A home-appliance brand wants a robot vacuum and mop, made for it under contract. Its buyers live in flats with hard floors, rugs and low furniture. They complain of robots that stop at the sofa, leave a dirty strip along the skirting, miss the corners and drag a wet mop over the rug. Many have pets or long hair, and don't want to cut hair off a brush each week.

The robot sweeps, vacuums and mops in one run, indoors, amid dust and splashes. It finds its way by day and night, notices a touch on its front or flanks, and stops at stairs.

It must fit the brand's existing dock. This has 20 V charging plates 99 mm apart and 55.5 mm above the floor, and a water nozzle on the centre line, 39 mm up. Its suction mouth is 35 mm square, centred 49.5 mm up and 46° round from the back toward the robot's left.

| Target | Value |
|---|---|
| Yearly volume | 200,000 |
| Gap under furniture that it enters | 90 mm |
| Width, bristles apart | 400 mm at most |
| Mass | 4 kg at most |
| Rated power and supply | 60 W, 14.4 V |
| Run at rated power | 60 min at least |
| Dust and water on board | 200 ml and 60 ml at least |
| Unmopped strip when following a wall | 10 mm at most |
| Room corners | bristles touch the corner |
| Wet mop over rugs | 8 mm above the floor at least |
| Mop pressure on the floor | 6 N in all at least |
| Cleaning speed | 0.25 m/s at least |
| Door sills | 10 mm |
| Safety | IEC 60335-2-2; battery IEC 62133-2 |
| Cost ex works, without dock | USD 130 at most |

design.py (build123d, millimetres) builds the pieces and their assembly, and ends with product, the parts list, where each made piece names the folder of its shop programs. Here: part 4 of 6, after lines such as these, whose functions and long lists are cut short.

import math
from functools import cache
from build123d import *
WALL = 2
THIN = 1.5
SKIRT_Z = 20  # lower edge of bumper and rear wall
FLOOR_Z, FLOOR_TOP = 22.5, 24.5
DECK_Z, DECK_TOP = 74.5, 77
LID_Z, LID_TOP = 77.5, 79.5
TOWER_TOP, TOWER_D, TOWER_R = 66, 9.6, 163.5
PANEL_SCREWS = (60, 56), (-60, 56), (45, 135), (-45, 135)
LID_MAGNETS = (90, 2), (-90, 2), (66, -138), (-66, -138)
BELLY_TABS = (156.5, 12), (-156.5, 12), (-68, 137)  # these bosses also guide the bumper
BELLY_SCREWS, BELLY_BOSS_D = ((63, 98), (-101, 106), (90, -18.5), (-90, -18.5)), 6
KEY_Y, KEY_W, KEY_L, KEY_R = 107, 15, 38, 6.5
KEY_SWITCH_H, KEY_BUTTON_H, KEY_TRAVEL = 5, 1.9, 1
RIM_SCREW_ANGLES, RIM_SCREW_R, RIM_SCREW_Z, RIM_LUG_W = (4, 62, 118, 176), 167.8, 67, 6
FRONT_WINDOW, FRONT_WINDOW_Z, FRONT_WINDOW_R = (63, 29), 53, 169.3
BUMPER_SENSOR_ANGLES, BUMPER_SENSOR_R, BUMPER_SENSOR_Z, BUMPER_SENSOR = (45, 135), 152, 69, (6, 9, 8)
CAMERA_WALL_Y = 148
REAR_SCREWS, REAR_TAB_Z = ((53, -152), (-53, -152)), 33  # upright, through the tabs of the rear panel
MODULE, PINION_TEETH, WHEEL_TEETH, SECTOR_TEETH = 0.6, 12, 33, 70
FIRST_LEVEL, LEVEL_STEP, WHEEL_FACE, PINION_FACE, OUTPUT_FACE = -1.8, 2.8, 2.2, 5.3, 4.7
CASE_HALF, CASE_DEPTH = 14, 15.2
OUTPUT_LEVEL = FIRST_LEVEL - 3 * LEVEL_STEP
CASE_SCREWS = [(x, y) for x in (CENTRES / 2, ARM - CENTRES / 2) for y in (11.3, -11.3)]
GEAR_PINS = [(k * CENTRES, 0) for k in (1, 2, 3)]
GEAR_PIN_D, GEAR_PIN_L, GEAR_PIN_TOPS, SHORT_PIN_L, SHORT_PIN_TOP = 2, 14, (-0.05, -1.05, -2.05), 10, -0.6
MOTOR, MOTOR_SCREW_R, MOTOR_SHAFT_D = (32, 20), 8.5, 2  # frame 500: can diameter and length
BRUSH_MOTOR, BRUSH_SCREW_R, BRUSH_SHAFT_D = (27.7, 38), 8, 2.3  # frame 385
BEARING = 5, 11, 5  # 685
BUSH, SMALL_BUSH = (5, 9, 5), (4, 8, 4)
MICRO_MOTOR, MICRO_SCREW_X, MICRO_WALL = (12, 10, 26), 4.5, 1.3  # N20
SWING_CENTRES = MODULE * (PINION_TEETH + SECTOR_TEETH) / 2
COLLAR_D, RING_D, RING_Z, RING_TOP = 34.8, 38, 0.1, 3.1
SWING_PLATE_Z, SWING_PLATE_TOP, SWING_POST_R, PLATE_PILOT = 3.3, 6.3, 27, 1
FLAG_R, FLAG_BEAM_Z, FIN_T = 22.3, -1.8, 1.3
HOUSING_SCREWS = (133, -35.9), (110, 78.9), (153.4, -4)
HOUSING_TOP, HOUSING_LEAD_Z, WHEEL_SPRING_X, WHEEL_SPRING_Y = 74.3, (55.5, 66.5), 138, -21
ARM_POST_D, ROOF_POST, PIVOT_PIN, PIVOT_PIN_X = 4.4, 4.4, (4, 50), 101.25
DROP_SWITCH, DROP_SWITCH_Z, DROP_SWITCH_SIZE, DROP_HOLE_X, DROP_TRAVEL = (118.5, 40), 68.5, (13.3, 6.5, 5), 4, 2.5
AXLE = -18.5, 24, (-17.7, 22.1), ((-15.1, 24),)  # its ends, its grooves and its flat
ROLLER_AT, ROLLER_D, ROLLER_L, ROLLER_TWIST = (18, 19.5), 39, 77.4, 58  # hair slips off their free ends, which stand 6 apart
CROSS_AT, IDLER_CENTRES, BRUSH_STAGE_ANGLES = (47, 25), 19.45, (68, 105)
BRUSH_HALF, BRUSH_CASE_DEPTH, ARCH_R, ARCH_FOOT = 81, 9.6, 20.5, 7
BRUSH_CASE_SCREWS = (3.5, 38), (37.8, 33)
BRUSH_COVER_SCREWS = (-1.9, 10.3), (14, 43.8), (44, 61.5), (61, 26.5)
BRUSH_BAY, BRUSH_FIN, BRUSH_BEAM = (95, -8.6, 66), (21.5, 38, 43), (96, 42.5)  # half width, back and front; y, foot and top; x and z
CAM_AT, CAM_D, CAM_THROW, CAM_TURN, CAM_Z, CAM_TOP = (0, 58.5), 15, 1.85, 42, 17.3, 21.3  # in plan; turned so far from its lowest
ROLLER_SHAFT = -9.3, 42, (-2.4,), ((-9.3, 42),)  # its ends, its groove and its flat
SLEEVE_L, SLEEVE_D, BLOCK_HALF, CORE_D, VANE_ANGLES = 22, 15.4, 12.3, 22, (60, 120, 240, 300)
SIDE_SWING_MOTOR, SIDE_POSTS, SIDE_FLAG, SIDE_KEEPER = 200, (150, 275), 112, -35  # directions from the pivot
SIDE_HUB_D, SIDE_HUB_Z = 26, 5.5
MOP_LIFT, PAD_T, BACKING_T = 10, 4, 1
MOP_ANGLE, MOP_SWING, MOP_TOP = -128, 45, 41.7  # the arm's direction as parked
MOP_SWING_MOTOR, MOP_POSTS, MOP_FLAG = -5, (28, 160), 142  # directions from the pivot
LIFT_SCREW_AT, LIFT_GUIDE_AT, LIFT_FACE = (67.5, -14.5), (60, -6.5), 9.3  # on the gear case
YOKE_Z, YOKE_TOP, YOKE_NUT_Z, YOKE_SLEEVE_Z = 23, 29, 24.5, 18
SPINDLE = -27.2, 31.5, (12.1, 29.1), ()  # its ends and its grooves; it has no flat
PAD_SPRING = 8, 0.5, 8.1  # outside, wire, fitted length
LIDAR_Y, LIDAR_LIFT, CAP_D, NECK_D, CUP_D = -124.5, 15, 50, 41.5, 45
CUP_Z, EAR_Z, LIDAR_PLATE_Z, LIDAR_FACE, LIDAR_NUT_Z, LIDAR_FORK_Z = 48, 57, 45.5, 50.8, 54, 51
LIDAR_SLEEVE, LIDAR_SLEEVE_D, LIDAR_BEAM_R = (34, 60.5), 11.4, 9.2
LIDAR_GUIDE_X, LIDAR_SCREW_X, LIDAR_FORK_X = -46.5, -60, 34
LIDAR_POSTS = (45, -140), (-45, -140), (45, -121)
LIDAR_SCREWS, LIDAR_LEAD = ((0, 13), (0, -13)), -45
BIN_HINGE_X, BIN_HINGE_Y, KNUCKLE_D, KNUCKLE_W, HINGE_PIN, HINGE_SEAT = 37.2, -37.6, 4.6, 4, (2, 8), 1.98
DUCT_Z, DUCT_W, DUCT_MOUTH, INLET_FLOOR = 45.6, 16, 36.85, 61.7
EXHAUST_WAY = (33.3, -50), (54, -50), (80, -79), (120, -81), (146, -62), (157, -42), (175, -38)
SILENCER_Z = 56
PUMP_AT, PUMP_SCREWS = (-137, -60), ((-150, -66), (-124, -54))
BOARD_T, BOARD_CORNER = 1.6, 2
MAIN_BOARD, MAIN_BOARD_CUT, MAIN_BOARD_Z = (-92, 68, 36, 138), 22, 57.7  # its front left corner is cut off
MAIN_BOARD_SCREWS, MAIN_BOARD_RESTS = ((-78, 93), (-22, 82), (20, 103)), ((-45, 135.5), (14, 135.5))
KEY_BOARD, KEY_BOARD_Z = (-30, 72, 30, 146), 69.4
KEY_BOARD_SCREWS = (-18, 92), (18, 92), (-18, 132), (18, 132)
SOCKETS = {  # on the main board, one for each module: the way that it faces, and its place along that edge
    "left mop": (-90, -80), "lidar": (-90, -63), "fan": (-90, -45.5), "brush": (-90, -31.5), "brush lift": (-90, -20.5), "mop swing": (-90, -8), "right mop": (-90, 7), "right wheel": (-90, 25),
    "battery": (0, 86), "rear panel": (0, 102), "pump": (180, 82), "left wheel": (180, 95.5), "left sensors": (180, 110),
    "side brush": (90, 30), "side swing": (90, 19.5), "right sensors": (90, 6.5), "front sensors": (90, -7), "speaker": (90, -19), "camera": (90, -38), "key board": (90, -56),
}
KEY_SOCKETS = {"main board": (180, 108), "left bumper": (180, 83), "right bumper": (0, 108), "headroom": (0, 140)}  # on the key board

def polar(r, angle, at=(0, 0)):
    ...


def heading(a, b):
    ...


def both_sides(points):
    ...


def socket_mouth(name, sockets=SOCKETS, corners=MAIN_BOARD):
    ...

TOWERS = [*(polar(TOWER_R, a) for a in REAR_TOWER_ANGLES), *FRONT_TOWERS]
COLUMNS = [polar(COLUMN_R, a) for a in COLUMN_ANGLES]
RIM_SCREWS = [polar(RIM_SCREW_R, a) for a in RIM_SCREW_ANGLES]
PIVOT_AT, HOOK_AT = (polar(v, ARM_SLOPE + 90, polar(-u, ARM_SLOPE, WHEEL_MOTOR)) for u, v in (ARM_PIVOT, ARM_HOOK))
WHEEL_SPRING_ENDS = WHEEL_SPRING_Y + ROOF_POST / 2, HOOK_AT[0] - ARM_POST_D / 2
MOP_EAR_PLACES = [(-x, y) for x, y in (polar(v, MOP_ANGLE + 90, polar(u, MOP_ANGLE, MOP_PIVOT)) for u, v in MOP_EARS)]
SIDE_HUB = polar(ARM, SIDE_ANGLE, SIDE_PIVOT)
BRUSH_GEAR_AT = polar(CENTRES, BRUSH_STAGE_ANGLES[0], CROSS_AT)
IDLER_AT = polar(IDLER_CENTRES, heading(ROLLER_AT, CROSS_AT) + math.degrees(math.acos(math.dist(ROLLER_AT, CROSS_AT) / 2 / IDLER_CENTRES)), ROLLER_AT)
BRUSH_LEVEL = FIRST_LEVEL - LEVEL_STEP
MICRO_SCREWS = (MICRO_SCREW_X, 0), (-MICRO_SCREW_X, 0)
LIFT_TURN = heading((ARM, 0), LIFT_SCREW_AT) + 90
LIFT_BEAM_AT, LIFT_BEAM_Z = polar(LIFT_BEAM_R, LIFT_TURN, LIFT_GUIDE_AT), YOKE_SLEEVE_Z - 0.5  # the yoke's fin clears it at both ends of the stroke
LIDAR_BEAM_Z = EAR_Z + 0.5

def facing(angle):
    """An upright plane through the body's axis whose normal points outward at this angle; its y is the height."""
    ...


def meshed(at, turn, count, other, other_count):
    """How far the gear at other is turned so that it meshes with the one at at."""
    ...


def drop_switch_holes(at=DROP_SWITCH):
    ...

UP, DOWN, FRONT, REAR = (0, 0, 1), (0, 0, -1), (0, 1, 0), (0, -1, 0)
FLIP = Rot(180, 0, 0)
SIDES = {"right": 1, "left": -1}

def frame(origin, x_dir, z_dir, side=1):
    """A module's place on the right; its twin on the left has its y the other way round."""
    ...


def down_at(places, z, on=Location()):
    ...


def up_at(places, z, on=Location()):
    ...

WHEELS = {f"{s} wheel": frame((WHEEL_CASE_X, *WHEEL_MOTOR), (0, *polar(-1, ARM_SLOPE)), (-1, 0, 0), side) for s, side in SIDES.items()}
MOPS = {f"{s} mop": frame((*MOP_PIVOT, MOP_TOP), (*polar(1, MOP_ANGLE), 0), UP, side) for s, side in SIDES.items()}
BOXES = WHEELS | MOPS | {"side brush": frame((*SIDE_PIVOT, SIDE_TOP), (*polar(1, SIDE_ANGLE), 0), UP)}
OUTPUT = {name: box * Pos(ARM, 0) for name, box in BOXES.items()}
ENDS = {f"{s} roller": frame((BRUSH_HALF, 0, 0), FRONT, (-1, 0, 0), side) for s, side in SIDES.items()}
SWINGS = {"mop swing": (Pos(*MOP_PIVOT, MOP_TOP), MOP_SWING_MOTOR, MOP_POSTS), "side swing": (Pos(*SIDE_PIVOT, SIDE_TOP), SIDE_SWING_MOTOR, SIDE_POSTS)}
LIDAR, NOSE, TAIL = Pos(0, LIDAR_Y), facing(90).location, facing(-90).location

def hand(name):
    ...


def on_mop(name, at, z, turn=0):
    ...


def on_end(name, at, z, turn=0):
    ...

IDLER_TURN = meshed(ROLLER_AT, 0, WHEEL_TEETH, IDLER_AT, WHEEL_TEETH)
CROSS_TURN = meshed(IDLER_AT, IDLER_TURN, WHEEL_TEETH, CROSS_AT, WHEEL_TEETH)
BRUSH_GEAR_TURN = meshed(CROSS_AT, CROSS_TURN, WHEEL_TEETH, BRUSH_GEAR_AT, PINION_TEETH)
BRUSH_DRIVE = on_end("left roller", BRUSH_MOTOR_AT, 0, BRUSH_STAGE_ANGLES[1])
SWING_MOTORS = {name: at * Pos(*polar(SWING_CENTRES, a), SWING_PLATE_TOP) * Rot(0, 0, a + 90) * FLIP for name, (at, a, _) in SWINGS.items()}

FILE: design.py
SWING_PINIONS = {name: at * Pos(*polar(SWING_CENTRES, a), RING_TOP) * Rot(0, 0, meshed((0, 0), a, SECTOR_TEETH, polar(1, a), PINION_TEETH)) for name, (at, a, _) in SWINGS.items()}
ARMS = {"mop swing": BOXES["right mop"], "side swing": BOXES["side brush"]}
CAM_MOTOR, CAM = Pos(*CAM_AT, FLOOR_TOP) * FLIP, Pos(*CAM_AT, CAM_TOP) * Rot(0, 0, CAM_TURN)
LYING = Plane((0, 0, 0), x_dir=FRONT, z_dir=(1, 0, 0)).location
LIFT_MOTORS = {name: on_mop(name, LIFT_SCREW_AT, LIFT_FACE, LIFT_TURN) for name in MOPS} | {"lidar": LIDAR * Pos(LIDAR_SCREW_X, 0, LIDAR_FACE) * Rot(0, 0, 90)}
PADS = {name: Pos(0, 0, -MOP_TOP) * OUTPUT[name] for name in MOPS}
KEYS = {"power key": Pos(0, KEY_Y), "home key": Pos(0, KEY_Y) * Rot(0, 0, 180)}
BEARINGS = {name: [OUTPUT[name] * Pos(0, 0, -BEARING[2])] for name in WHEELS} | {name: [on_end(name, ROLLER_AT, z) for z in (-THIN, SLEEVE_L - BEARING[2])] for name in ENDS}
DROP_SWITCHES = {name: [Pos(hand(name) * DROP_SWITCH[0], DROP_SWITCH[1], DROP_SWITCH_Z)] for name in WHEELS}
SILENCER = Plane((*((a + b) / 2 for a, b in zip(*EXHAUST_WAY[2:4])), (DECK_Z + SILENCER_Z) / 2), x_dir=(*polar(1, heading(*EXHAUST_WAY[2:4])), 0), z_dir=(*polar(1, heading(*EXHAUST_WAY[2:4]) - 90), 0)).location * Pos(0, 0, DUCT_W / 2 - THIN - 4.3)

# Pieces of which there are several: the places of the copies, by their use
PLACES = {
    "Wheel motor": {n: [BOXES[n]] for n in WHEELS},
    "Wheel motor shaft": {n: [BOXES[n]] for n in WHEELS},
    "Spin motor": {n: [box] for n, box in BOXES.items() if n not in WHEELS},
    "Spin motor shaft": {n: [box] for n, box in BOXES.items() if n not in WHEELS},
    "Motor pinion": {n: [box * Pos(0, 0, FIRST_LEVEL + 0.1)] for n, box in BOXES.items()},
    "Compound gear": {n: [box * Pos(*GEAR_PINS[0], FIRST_LEVEL)] for n, box in BOXES.items()} | {"brush": [on_end("left roller", BRUSH_GEAR_AT, FIRST_LEVEL, BRUSH_GEAR_TURN)]},
    "Steel gear": {n: [box * Pos(*GEAR_PINS[2], FIRST_LEVEL - 2 * LEVEL_STEP)] for n, box in BOXES.items()},
    "Middle gear": {n: [box * Pos(*GEAR_PINS[1], FIRST_LEVEL - LEVEL_STEP)] for n, box in BOXES.items()},
    "Axle gear": {n: [OUTPUT[n] * Pos(0, 0, OUTPUT_LEVEL)] for n in WHEELS},
    "Output gear": {n: [on_end(n, ROLLER_AT, BRUSH_LEVEL), on_end(n, CROSS_AT, BRUSH_LEVEL, CROSS_TURN)] for n in ENDS},
    "Spindle gear": {n: [OUTPUT[n] * Pos(0, 0, OUTPUT_LEVEL)] for n in MOPS},
    "Idler gear": {n: [on_end(n, IDLER_AT, BRUSH_LEVEL, IDLER_TURN)] for n in ENDS},
    "Gear pin": {n: [box * Pos(*at, top - GEAR_PIN_L) for at, top in zip(GEAR_PINS, GEAR_PIN_TOPS)] for n, box in BOXES.items()},
    "Short gear pin": {n: [on_end(n, at, SHORT_PIN_TOP - SHORT_PIN_L) for at in [IDLER_AT, BRUSH_GEAR_AT][: 1 + (hand(n) < 0)]] for n in ENDS},
    "Gear cover": {n: [box] for n, box in BOXES.items() if n not in MOPS},
    "Mop cover": {n: [box] for n, box in MOPS.items()},
    "Bearing outer ring": BEARINGS,
    "Bearing inner ring": BEARINGS,
    "Bush": {n: [OUTPUT[n] * Pos(0, 0, -BUSH[2])] for n in MOPS} | {n: [on_end(n, CROSS_AT, -THIN)] for n in ENDS},

    "Clip": {n: [OUTPUT[n] * Pos(0, 0, z + 0.05) for z in (AXLE if n in WHEELS else SPINDLE)[2]] for n in WHEELS | MOPS} | {n: [on_end(n, ROLLER_AT, ROLLER_SHAFT[2][0] + 0.05)] for n in ENDS},
    "Wheel axle": {n: [OUTPUT[n]] for n in WHEELS},
    "Wheel hub": {n: [OUTPUT[n]] for n in WHEELS},
    "Tyre": {n: [OUTPUT[n]] for n in WHEELS},
    "Pivot pin": {n: [frame((PIVOT_PIN_X, *PIVOT_AT), FRONT, (1, 0, 0), hand(n))] for n in WHEELS},
    "Wheel spring": {n: [frame((WHEEL_SPRING_X, WHEEL_SPRING_ENDS[0], HOOK_AT[1]), UP, FRONT, hand(n))] for n in WHEELS},
    "Drop switch": DROP_SWITCHES,
    "Drop switch plunger": DROP_SWITCHES,
    "Switch screw": {n: up_at([(hand(n) * x, y) for x, y in drop_switch_holes()[:1]], DROP_SWITCH_Z - DROP_SWITCH_SIZE[2]) for n in WHEELS},
    "Roller block": {n: [on_end(n, ROLLER_AT, 0, 90)] for n in ENDS},
    "Roller shaft": {n: [on_end(n, ROLLER_AT, 0)] for n in ENDS},
    "Roller core": {n: [on_end(n, ROLLER_AT, 0)] for n in ENDS},
    "Mop spindle": {n: [OUTPUT[n]] for n in MOPS},
    "Pad spring": {n: [OUTPUT[n] * Pos(0, 0, YOKE_Z - 1 - PAD_SPRING[2])] for n in MOPS},
    "Washer": {n: [OUTPUT[n] * Pos(0, 0, z) for z in (YOKE_Z - 2 - PAD_SPRING[2], YOKE_Z - 1)] for n in MOPS},
    "Mop disc": {n: [PADS[n]] for n in MOPS},
    "Pad backing": {n: [PADS[n] * Pos(0, 0, MOP_LIFT + PAD_T)] for n in MOPS},
    "Mop cloth": {n: [PADS[n] * Pos(0, 0, MOP_LIFT)] for n in MOPS},
    "Magnet": {n: [PADS[n] * Pos(0, 0, MOP_TOP + SPINDLE[0] - 2)] for n in MOPS} | {"deck": down_at(LID_MAGNETS, LID_Z - 4), "lid": down_at(LID_MAGNETS, LID_Z - 2)},
    "Lift motor": {n: [at] for n, at in LIFT_MOTORS.items()},
    "Lift screw": {n: [at] for n, at in LIFT_MOTORS.items()},
    "Lift nut": {n: [on_mop(n, LIFT_SCREW_AT, YOKE_NUT_Z + 0.3)] for n in MOPS} | {"lidar": [LIDAR * Pos(LIDAR_SCREW_X, 0, LIDAR_NUT_Z + 0.3)]},
    "Guide pin": {n: [on_mop(n, LIFT_GUIDE_AT, YOKE_TOP)] for n in MOPS} | {"lidar": [LIDAR * Pos(LIDAR_FORK_X, 0, LIDAR_SLEEVE[1] + LIDAR_LIFT + 0.2)]},
    "Small bush": {"lidar": [LIDAR * Pos(LIDAR_GUIDE_X, 0, z) for z in (LIDAR_SLEEVE[0], LIDAR_SLEEVE[1] - SMALL_BUSH[2])]},
    "End sensor": {n: [on_mop(n, LIFT_BEAM_AT, LIFT_BEAM_Z, LIFT_TURN + 180) * LYING] for n in MOPS}
    | {"lidar": [LIDAR * Pos(LIDAR_GUIDE_X, LIDAR_BEAM_R, LIDAR_BEAM_Z) * Rot(0, 0, -90) * LYING], "brush": [Pos(BRUSH_BEAM[0], BRUSH_FIN[0], BRUSH_BEAM[1]) * Rot(0, 0, 180) * LYING]}
    | {n: [SWINGS[n][0] * Pos(*polar(FLAG_R, a), FLAG_BEAM_Z) * Rot(0, 0, a)] for n, a in zip(SWINGS, (MOP_FLAG, SIDE_FLAG))},
    "Bumper sensor": {"bumper": [facing(a).location * Pos(0, BUMPER_SENSOR_Z, BUMPER_SENSOR_R) for a in BUMPER_SENSOR_ANGLES]},
    "Hinge pin": {s: [frame((BIN_HINGE_X - KNUCKLE_W, BIN_HINGE_Y, DECK_Z), FRONT, (1, 0, 0), side)] for s, side in SIDES.items()},
    "Swing spring": {n: [at] for n, at in ARMS.items()},
    "Swing motor": {n: [at] for n, at in SWING_MOTORS.items()},
    "Swing motor shaft": {n: [at * Pos(0, 0, SWING_PLATE_TOP - RING_TOP) * FLIP] for n, at in SWING_PINIONS.items()},
    "Swing pinion": {n: [at * Pos(0, 0, 0.1)] for n, at in SWING_PINIONS.items()},
    "Key": {n: [at * Pos(0, 0, LID_Z)] for n, at in KEYS.items()},
    "Key switch": {n: [at * Pos(0, KEY_L / 4, KEY_BOARD_Z + BOARD_T)] for n, at in KEYS.items()},
    "Key switch button": {n: [at * Pos(0, KEY_L / 4, KEY_BOARD_Z + BOARD_T + KEY_SWITCH_H - KEY_BUTTON_H)] for n, at in KEYS.items()},
    "Screw": {
        "towers": up_at(TOWERS, TOWER_TOP - WALL),
        "housings": up_at(both_sides(HOUSING_SCREWS), FLOOR_Z),
        "rear wall": up_at(COLUMNS, FLOOR_Z),
        "left mop": down_at(MOP_EAR_PLACES, MOP_TOP),
        "lidar": down_at(LIDAR_POSTS, LIDAR_PLATE_Z + WALL),
        "pump": down_at(PUMP_SCREWS, FLOOR_TOP + 8 + WALL),
        "rear panel": down_at(REAR_SCREWS, REAR_TAB_Z + WALL),
    }
    | {n: down_at([polar(SWING_POST_R, a) for a in posts], SWING_PLATE_TOP, at) for n, (at, _, posts) in SWINGS.items()},
    "Belly screw": {"belly": up_at([*BELLY_TABS, *BELLY_SCREWS], SKIRT_Z - 1.5)},
    "Flat screw": {n: up_at(CASE_SCREWS, -CASE_DEPTH - THIN, box) for n, box in BOXES.items()},
    "Small screw": {n: [on_end(n, at, -THIN) * FLIP for at in BRUSH_CASE_SCREWS] for n in ENDS}
    | {f"{n} cover": [on_end(n, at, -BRUSH_CASE_DEPTH - THIN) * FLIP for at in BRUSH_COVER_SCREWS] for n in ENDS}
    | {"rim": up_at(RIM_SCREWS, RIM_SCREW_Z), "panel": up_at(PANEL_SCREWS, DECK_Z - 3.5), "key board": up_at(KEY_BOARD_SCREWS, KEY_BOARD_Z), "side hub": up_at([SIDE_HUB], SIDE_HUB_Z + WALL)}
    | {"main board": down_at(MAIN_BOARD_SCREWS, MAIN_BOARD_Z + BOARD_T)},
    "Motor screw": {n: up_at([(0, MOTOR_SCREW_R), (0, -MOTOR_SCREW_R)], -THIN, box) for n, box in BOXES.items()} | {"brush": up_at([(0, BRUSH_SCREW_R), (0, -BRUSH_SCREW_R)], -THIN, BRUSH_DRIVE)},
    "Micro screw": {n: down_at(MICRO_SCREWS, MICRO_WALL, at) for n, at in (LIFT_MOTORS | SWING_MOTORS | {"brush lift": CAM_MOTOR}).items()},
    "Sensor screw": {"lidar": up_at(LIDAR_SCREWS, CUP_Z, LIDAR), "camera": up_at(both_sides([(22, FRONT_WINDOW_Z)]), CAMERA_WALL_Y, NOSE)},
}


def places(piece):
    return [at for group in PLACES[piece].values() for at in group]


def named(piece, *uses):
    """The names of the copies that serve these uses."""
    every = [use for use, group in PLACES[piece].items() for _ in group]
    return [f"{piece}-{k + 1}" for k, use in enumerate(every) if use in uses or not uses]


def one(piece, use, k=0):
    return named(piece, use)[k]


def numbers(piece, count):
    return [f"{piece}-{k + 1}" for k in range(count)]


def sided(name, piece):
    return f"{name.split()[0].title()} {piece}-1"


def point(place, at=(0, 0, 0)):
    return [round(v, 3) for v in (place * Pos(at)).position]


def axis(place, way=1):
    return [round(way * v, 4) for v in Plane(place).z_dir]


def put(copies, way=UP, travel=60):
    return {"put": [copies] if isinstance(copies, str) else list(copies), "from": list(way), "travel": travel}


def fit(piece, use, way=1, travel=30):
    """The copies of one use go in along their own axis."""
    return put(named(piece, use), axis(PLACES[piece][use][0], way), travel)


def clip(use, k):
    return put(one("Clip", use, k), [round(-v, 4) for v in Plane(PLACES["Clip"][use][k]).x_dir], 8)


def group(name, first, *steps):
    return {"group": name, "steps": [{"put": [first]}, *steps]}


def bearing(use, k, way):
    return put([one("Bearing outer ring", use, k), one("Bearing inner ring", use, k)], axis(BEARINGS[use][k], way), 20)


def hinge(name, on, place, way=None, **more):
    return {"name": name, "type": "hinge", "on": on, "moves": name, "at": point(place), "axis": list(way or axis(place)), **more}


def slide(name, on, place, way, span, **more):
    return {"name": name, "type": "slide", "on": on, "moves": name, "at": point(place), "axis": list(way), "range": span, **more}


def couple(follows, drive, ratio, *between, **more):
    return {"follows": follows, "drive": drive, "ratio": ratio, "between": list(between), **more}


def made(name, material, finish, **more):
    return {name: {"folder": name.lower().replace(" ", "_"), "material": material, "finish": finish, **more}}


def bought(name, what, finish=None, grams=None, material=None, **more):
    return {name: {"bought": what, **{k: v for k, v in dict(finish=finish, grams=grams, material=material).items() if v}, **more}}


def tapped(d, pitch, where, z0, z1):
    return [{"male": False, "d": d, "pitch": pitch, "from": [*at, z0], "to": [*at, z1]} for at in where]


# Leads, by their socket on the main board and on the key board: diameter of a core, the cores, then the corners of their way
PLUG_Z, KEY_PLUG_Z = MAIN_BOARD_Z + BOARD_T + 2.2, KEY_BOARD_Z + BOARD_T + 1.4
LEAD_BEND, COAX_D, TUBE_D, TUBE_BEND = 4, 1.1, 3, 10  # a lead's bends have a radius of so many cores
PLUS, MINUS = ["red rubber"], ["black rubber"]
PAIR = PLUS + MINUS
LEADS = {
    "left mop": (
        (1.1, PAIR, (-85, 66, 61.5), (-85, 55, 70), (-95, -27, 64), (-107.3, -44.2, 63.8)),  # left mop motor
        (0.8, PAIR, (-75, 65, 61.5), (-83, 47, 73), (-93, -28, 46), (-70, -59, 32), (-47.9, -74, 26), (-47.9, -92.8, 26)),  # left lift motor
        (0.6, PAIR, (-79, 64, 61.5), (-86, 57, 71), (-87, 52, 73), (-90, 36, 65), (-95, -33, 44), (-73, -64, 31), (-59, -78, 44.5), (-30, -98, 63), (-60.1, -108, 65), (-60.1, -108, 61.3)),  # left lift sensor
    ),
    "lidar": (
        (0.8, PAIR, (-60, 63, 61.5), (-64, 56, 67), (-83, 35, 73), (-89, -18, 59), (-79, -46, 34), (-27, -97, 32), (24, -102, 47), (40, -123, 60), (32, -142, 57), "lidar lift", (15, -139.5, 51.5), (13.4, -137.9, 51.5)),  # lidar scanner
        (0.8, PAIR, (-66, 66, 61.5), (-70, 53, 68), (-90, 28, 66), (-88, -33, 48), (-73, -59, 35), (-49, -79, 33), (-39, -101, 26), (-60, -113, 26), (-60, -120.2, 26)),  # lidar lift motor
        (0.6, PAIR, (-63, 65, 61.5), (-72, 57, 72), (-90, 31, 65.5), (-95, -24, 49), (-82, -51, 40), (-61, -79, 43), (-39, -93, 60), (-46.5, -112.6, 63), (-46.5, -112.6, 59.6)),  # lidar lift sensor
    ),
    "fan": (
        (1.3, PAIR, (-45.5, 64, 61.5), (-57, 55, 68), (-83, 33, 67), (-87, -28, 46), (-72, -52, 27), (-37, -46, 26.5), (-9, -46, 34), (-5, -46, 34)),  # fan
    ),
    "brush": (
        (1.3, PAIR, (-31.5, 63, 61.5), (-36, 56, 75), "brush float", (-40, 46.3, 61.3)),  # brush motor
    ),
    "brush lift": (
        (0.8, PAIR, (-19, 65, 61.5), (-7, 58.5, 49.6), (-4.3, 58.5, 49.6)),  # brush lift motor
        (0.6, PAIR, (-22, 65, 61.5), (85, 34, 69), (98.5, 21.5, 53), (98.5, 21.5, 44.6)),  # brush lift sensor
    ),
    "mop swing": (
        (0.8, PAIR, (-6.5, 60, 61.5), (80, 36, 65), (91, 3, 67), (97, -30, 70), (126.1, -48, 73), (126.1, -51, 73)),  # mop swing motor
        (0.6, PAIR, (-9.5, 58, 61.5), (81, 35, 63), (95, -28, 46), (86, -37, 36.2), (85, -38.1, 36.2)),  # mop swing sensor
    ),
    "right mop": (
        (1.1, PAIR, (12, 63, 61.5), (86, 33, 72), (104, -43, 63.5), "mop give", (107.3, -44.2, 63.8)),  # right mop motor
        (0.8, PAIR, (2, 62, 61.5), (81, 36, 67), (88, -25, 70), (102, -40, 69), "mop give", (102, -45, 64), (86, -48, 64), (69, -53, 40), (47.9, -89, 26), (47.9, -92.8, 26)),  # right lift motor
        (0.6, PAIR, (6, 64, 61.5), (21, 60, 71), (83, 37, 66), (88, -17, 72), (103, -65, 68), "mop give", (96, -65, 65), (83, -57, 62), (84, -56, 55), (75, -62, 50), (75, -88, 53), (74, -102, 64), (60.1, -108, 67), (60.1, -108, 61.3)),  # right lift sensor
    ),
    "right wheel": (
        (0.9, PAIR, (27.5, 63, 61.5), (105, 69, 55), (106, 70, 39), "right wheel arm", (106, 66, 37), (107, 59, 40)),  # right wheel motor and encoder
        (0.8, PAIR, (21.5, 60, 61.5), (105, 67, 60), (108, 40, 66), (111.8, 40, 66)),  # right drop switch
    ),
    "battery": (
        (1.7, PAIR, (43, 86, 61.5), (51, 82, 57), (52, 82, 19), (50, 92, 17.3), (50, 95, 17.3)),  # battery
    ),
    "rear panel": (
        (1.1, PLUS, (39, 99, 61.5), (82.5, 34.5, 65), (86, -31, 45), (40, -68, 30), (42, -103, 32), (47.5, -116, 52.2), (47.5, -159.5, 52.2)),  # charge contact, plus
        (1.1, MINUS, (47, 101, 61.5), (87, 36, 70), (90, -30, 45), (52, -55, 30), (-19, -109, 49), (-47.5, -157, 52.2), (-47.5, -159.5, 52.2)),  # charge contact, minus
        (0.8, PAIR, (46, 104, 61.5), (96, 44, 71), (89, -31, 47), (51, -53, 38), (32, -109, 50), (20, -140, 49), (0, -163, 55), (0, -166, 55)),  # dock receiver
    ),
    "pump": (
        (0.8, PAIR, (-97, 82, 61.5), (-92, 44, 69), (-96, -30, 69), (-137, -60, 64), (-137, -60, 60.5)),  # pump
    ),
    "left wheel": (
        (0.9, PAIR, (-96, 92.5, 61.5), (-100, 69, 65), (-112, 72, 40), "left wheel arm", (-104, 63, 39), (-107, 59, 40)),  # left wheel motor and encoder
        (0.8, PAIR, (-96, 98.5, 61.5), (-100, 70, 58), (-106, 64, 60), (-108, 40, 66), (-111.8, 40, 66)),  # left drop switch
    ),
    "left sensors": (
        (0.8, PAIR, (-95, 111.3, 61.5), (-133, 85, 33), (-133, 85, 30.5)),  # left side cliff sensor
        (0.8, PAIR, (-97, 108.7, 61.5), (-92.5, 94, 54), (-96, -28, 55), (-103, -34, 49), (-153, -44, 34), (-153, -44, 30.5)),  # left rear cliff sensor
    ),
    "side brush": (
        (1.1, PAIR, (30, 142, 61.5), (36, 145, 64), "side give", (78.4, 121.9, 58)),  # side brush motor
    ),
    "side swing": (
        (0.8, PAIR, (21, 143, 61.5), (43.9, 135, 66.5), (43.9, 122.5, 66.5)),  # side swing motor
        (0.6, PAIR, (18, 144, 61.5), (57, 146.5, 29.6), (58.3, 146.7, 29.6)),  # side swing sensor
    ),
    "right sensors": (
        (0.8, PAIR, (8.7, 148, 61.5), (38, 112, 64), (151, 75, 64), (157, 38, 71), (157, 38, 66)),  # wall sensor
        (0.8, PAIR, (6.5, 141, 61.5), (11, 143, 65), (133, 85, 48), (133, 85, 30.5)),  # right side cliff sensor
        (0.8, PAIR, (4.3, 153, 61.5), (15, 134, 64), (70, 66, 62), (87, 47, 70), (97, -31, 57), (119, -41, 57), (153, -44, 34), (153, -44, 30.5)),  # right rear cliff sensor
    ),
    "front sensors": (
        (0.8, PAIR, (-4.5, 142, 61.5), (40, 148, 33), (40, 148, 30.5)),  # right front cliff sensor
        (0.8, PAIR, (-9.5, 143, 61.5), (-40, 148, 32.5), (-40, 148, 30.5)),  # left front cliff sensor
        (0.8, PAIR, (-7, 144, 61.5), (32, 118, 32), (32, 118, 29.5)),  # carpet sensor
    ),
    "speaker": (
        (0.8, PAIR, (-19, 142, 61.5), (-10, 141, 56), (71, 81.5, 53), (71, 81.5, 28.5)),  # speaker
    ),
    "camera": (
        (0.8, PAIR, (-38, 142, 61.5), (0, 146, 60), (0, 150, 60)),  # camera
    ),
    "key board": (
        (0.8, PAIR, (-56, 144, 61.5), (-57, 142, 67), (-59, 142, 73), (-78, 120, 71), (-89, 76, 70), (-64, 63, 70), (-68, 88, 67), (-39, 108, 72.4), (-30, 108, 72.4)),  # key board, with a loop to set the deck aside
    ),
}
KEY_LEADS = {
    "left bumper": (
        (0.6, PAIR, (-59, 83, 72.4), (-98, 103.5, 73.5), (-108.5, 108.5, 56), (-108.5, 108.5, 64.5)),  # left bumper sensor
    ),
    "right bumper": (
        (0.6, PAIR, (67, 108, 72.4), (96, 104, 73), (108.5, 108.5, 57), (108.5, 108.5, 64.5)),  # right bumper sensor
    ),
    "headroom": (
        (0.6, PAIR, (32, 140, 72.4), (34, 143, 71), (32, 147, 71), (-0.5, 146.5, 73), (0, 142, 75.1)),  # headroom sensor
    ),
}
COAX = (-64, 100, 62.5), (-64, 100, 67), (-111, 96, 71), (-151, 74, 65), (-159.1, 12, 64)  # from the computer module to the antenna
TUBES = (
    ((-126.6, -70.6, 37.5), (-121.5, -81, 37.5), (-97, -99, 39), (-84, -106, 44), (-72, -88.5, 50), (-43, -84.5, 44.5), (31, -97, 31.5), (68.5, -56, 42.5), "mop give", (75, -54.5, 39), (75, -54.5, 32.5)),  # pump to right pad
    ((-131.1, -72.7, 37.5), (-129, -77, 37.5), (-127, -88, 38), (-125, -89, 61), (-109, -80, 54), (-106.5, -79.1, 44), (-106.5, -79.1, 32.5)),  # pump to left pad
    ((-135.6, -74.8, 37.5), (-124.5, -99, 37.5), (-101, -118, 37.5), (-31, -152, 71), (-31, -152, 51.5)),  # pump to tank
)


def cables(d, finishes, r, *way):
    """Cores side by side along straight runs with rounded corners. The corners after a body's name move with that body, and the one before the name is a free bow."""
    body, corners = "frame", []
    for step, after in zip(way, [*way[1:], None]):
        if isinstance(step, str):
            body = step
        else:
            corners.append((body, Vector(step), isinstance(after, str)))
    runs = [(b - a).normalized() for (_, a, _), (_, b, _) in zip(corners, corners[1:])]
    through = [("frame", corners[0][1], runs[0])]
    for (on, at, free), before, after in zip(corners[1:], runs, runs[1:]):
        turn = math.radians(before.get_angle(after))
        if turn > 0.01 and not free:
            inward, steps = before.cross(after).cross(before).normalized(), math.ceil(2 * turn)
            centre = at - before * r * math.tan(turn / 2) + inward * r
            for a in (turn * k / steps for k in range(steps + 1)):
                through.append((on, centre + (before * math.sin(a) - inward * math.cos(a)) * r, before * math.cos(a) + inward * math.sin(a)))
    through.append((body, corners[-1][1], runs[-1]))
    cores, across = [{"d": d, "finish": finish, "through": []} for finish in finishes], runs[0].cross(Vector(0, 0, 1)) if abs(runs[0].Z) < 0.9 else Vector(1, 0, 0)
    for on, at, along in through:
        across = along.cross(across).cross(along).normalized()
        for k, core in enumerate(cores):
            core["through"].append([on, *([round(v, 3) for v in vector] for vector in (at + across * d * (k - (len(cores) - 1) / 2), along))])
    return cores


def lead(socket, d, finishes, first, *way):
    """It starts in its plug, straight behind its first corner."""
    sockets, corners, z = (SOCKETS, MAIN_BOARD, PLUG_Z) if socket in SOCKETS else (KEY_SOCKETS, KEY_BOARD, KEY_PLUG_Z)
    x, y = socket_mouth(socket, sockets, corners)
    return cables(d, finishes, LEAD_BEND * d, (first[0], y, z) if sockets[socket][0] % 180 else (x, first[1], z), first, *way)
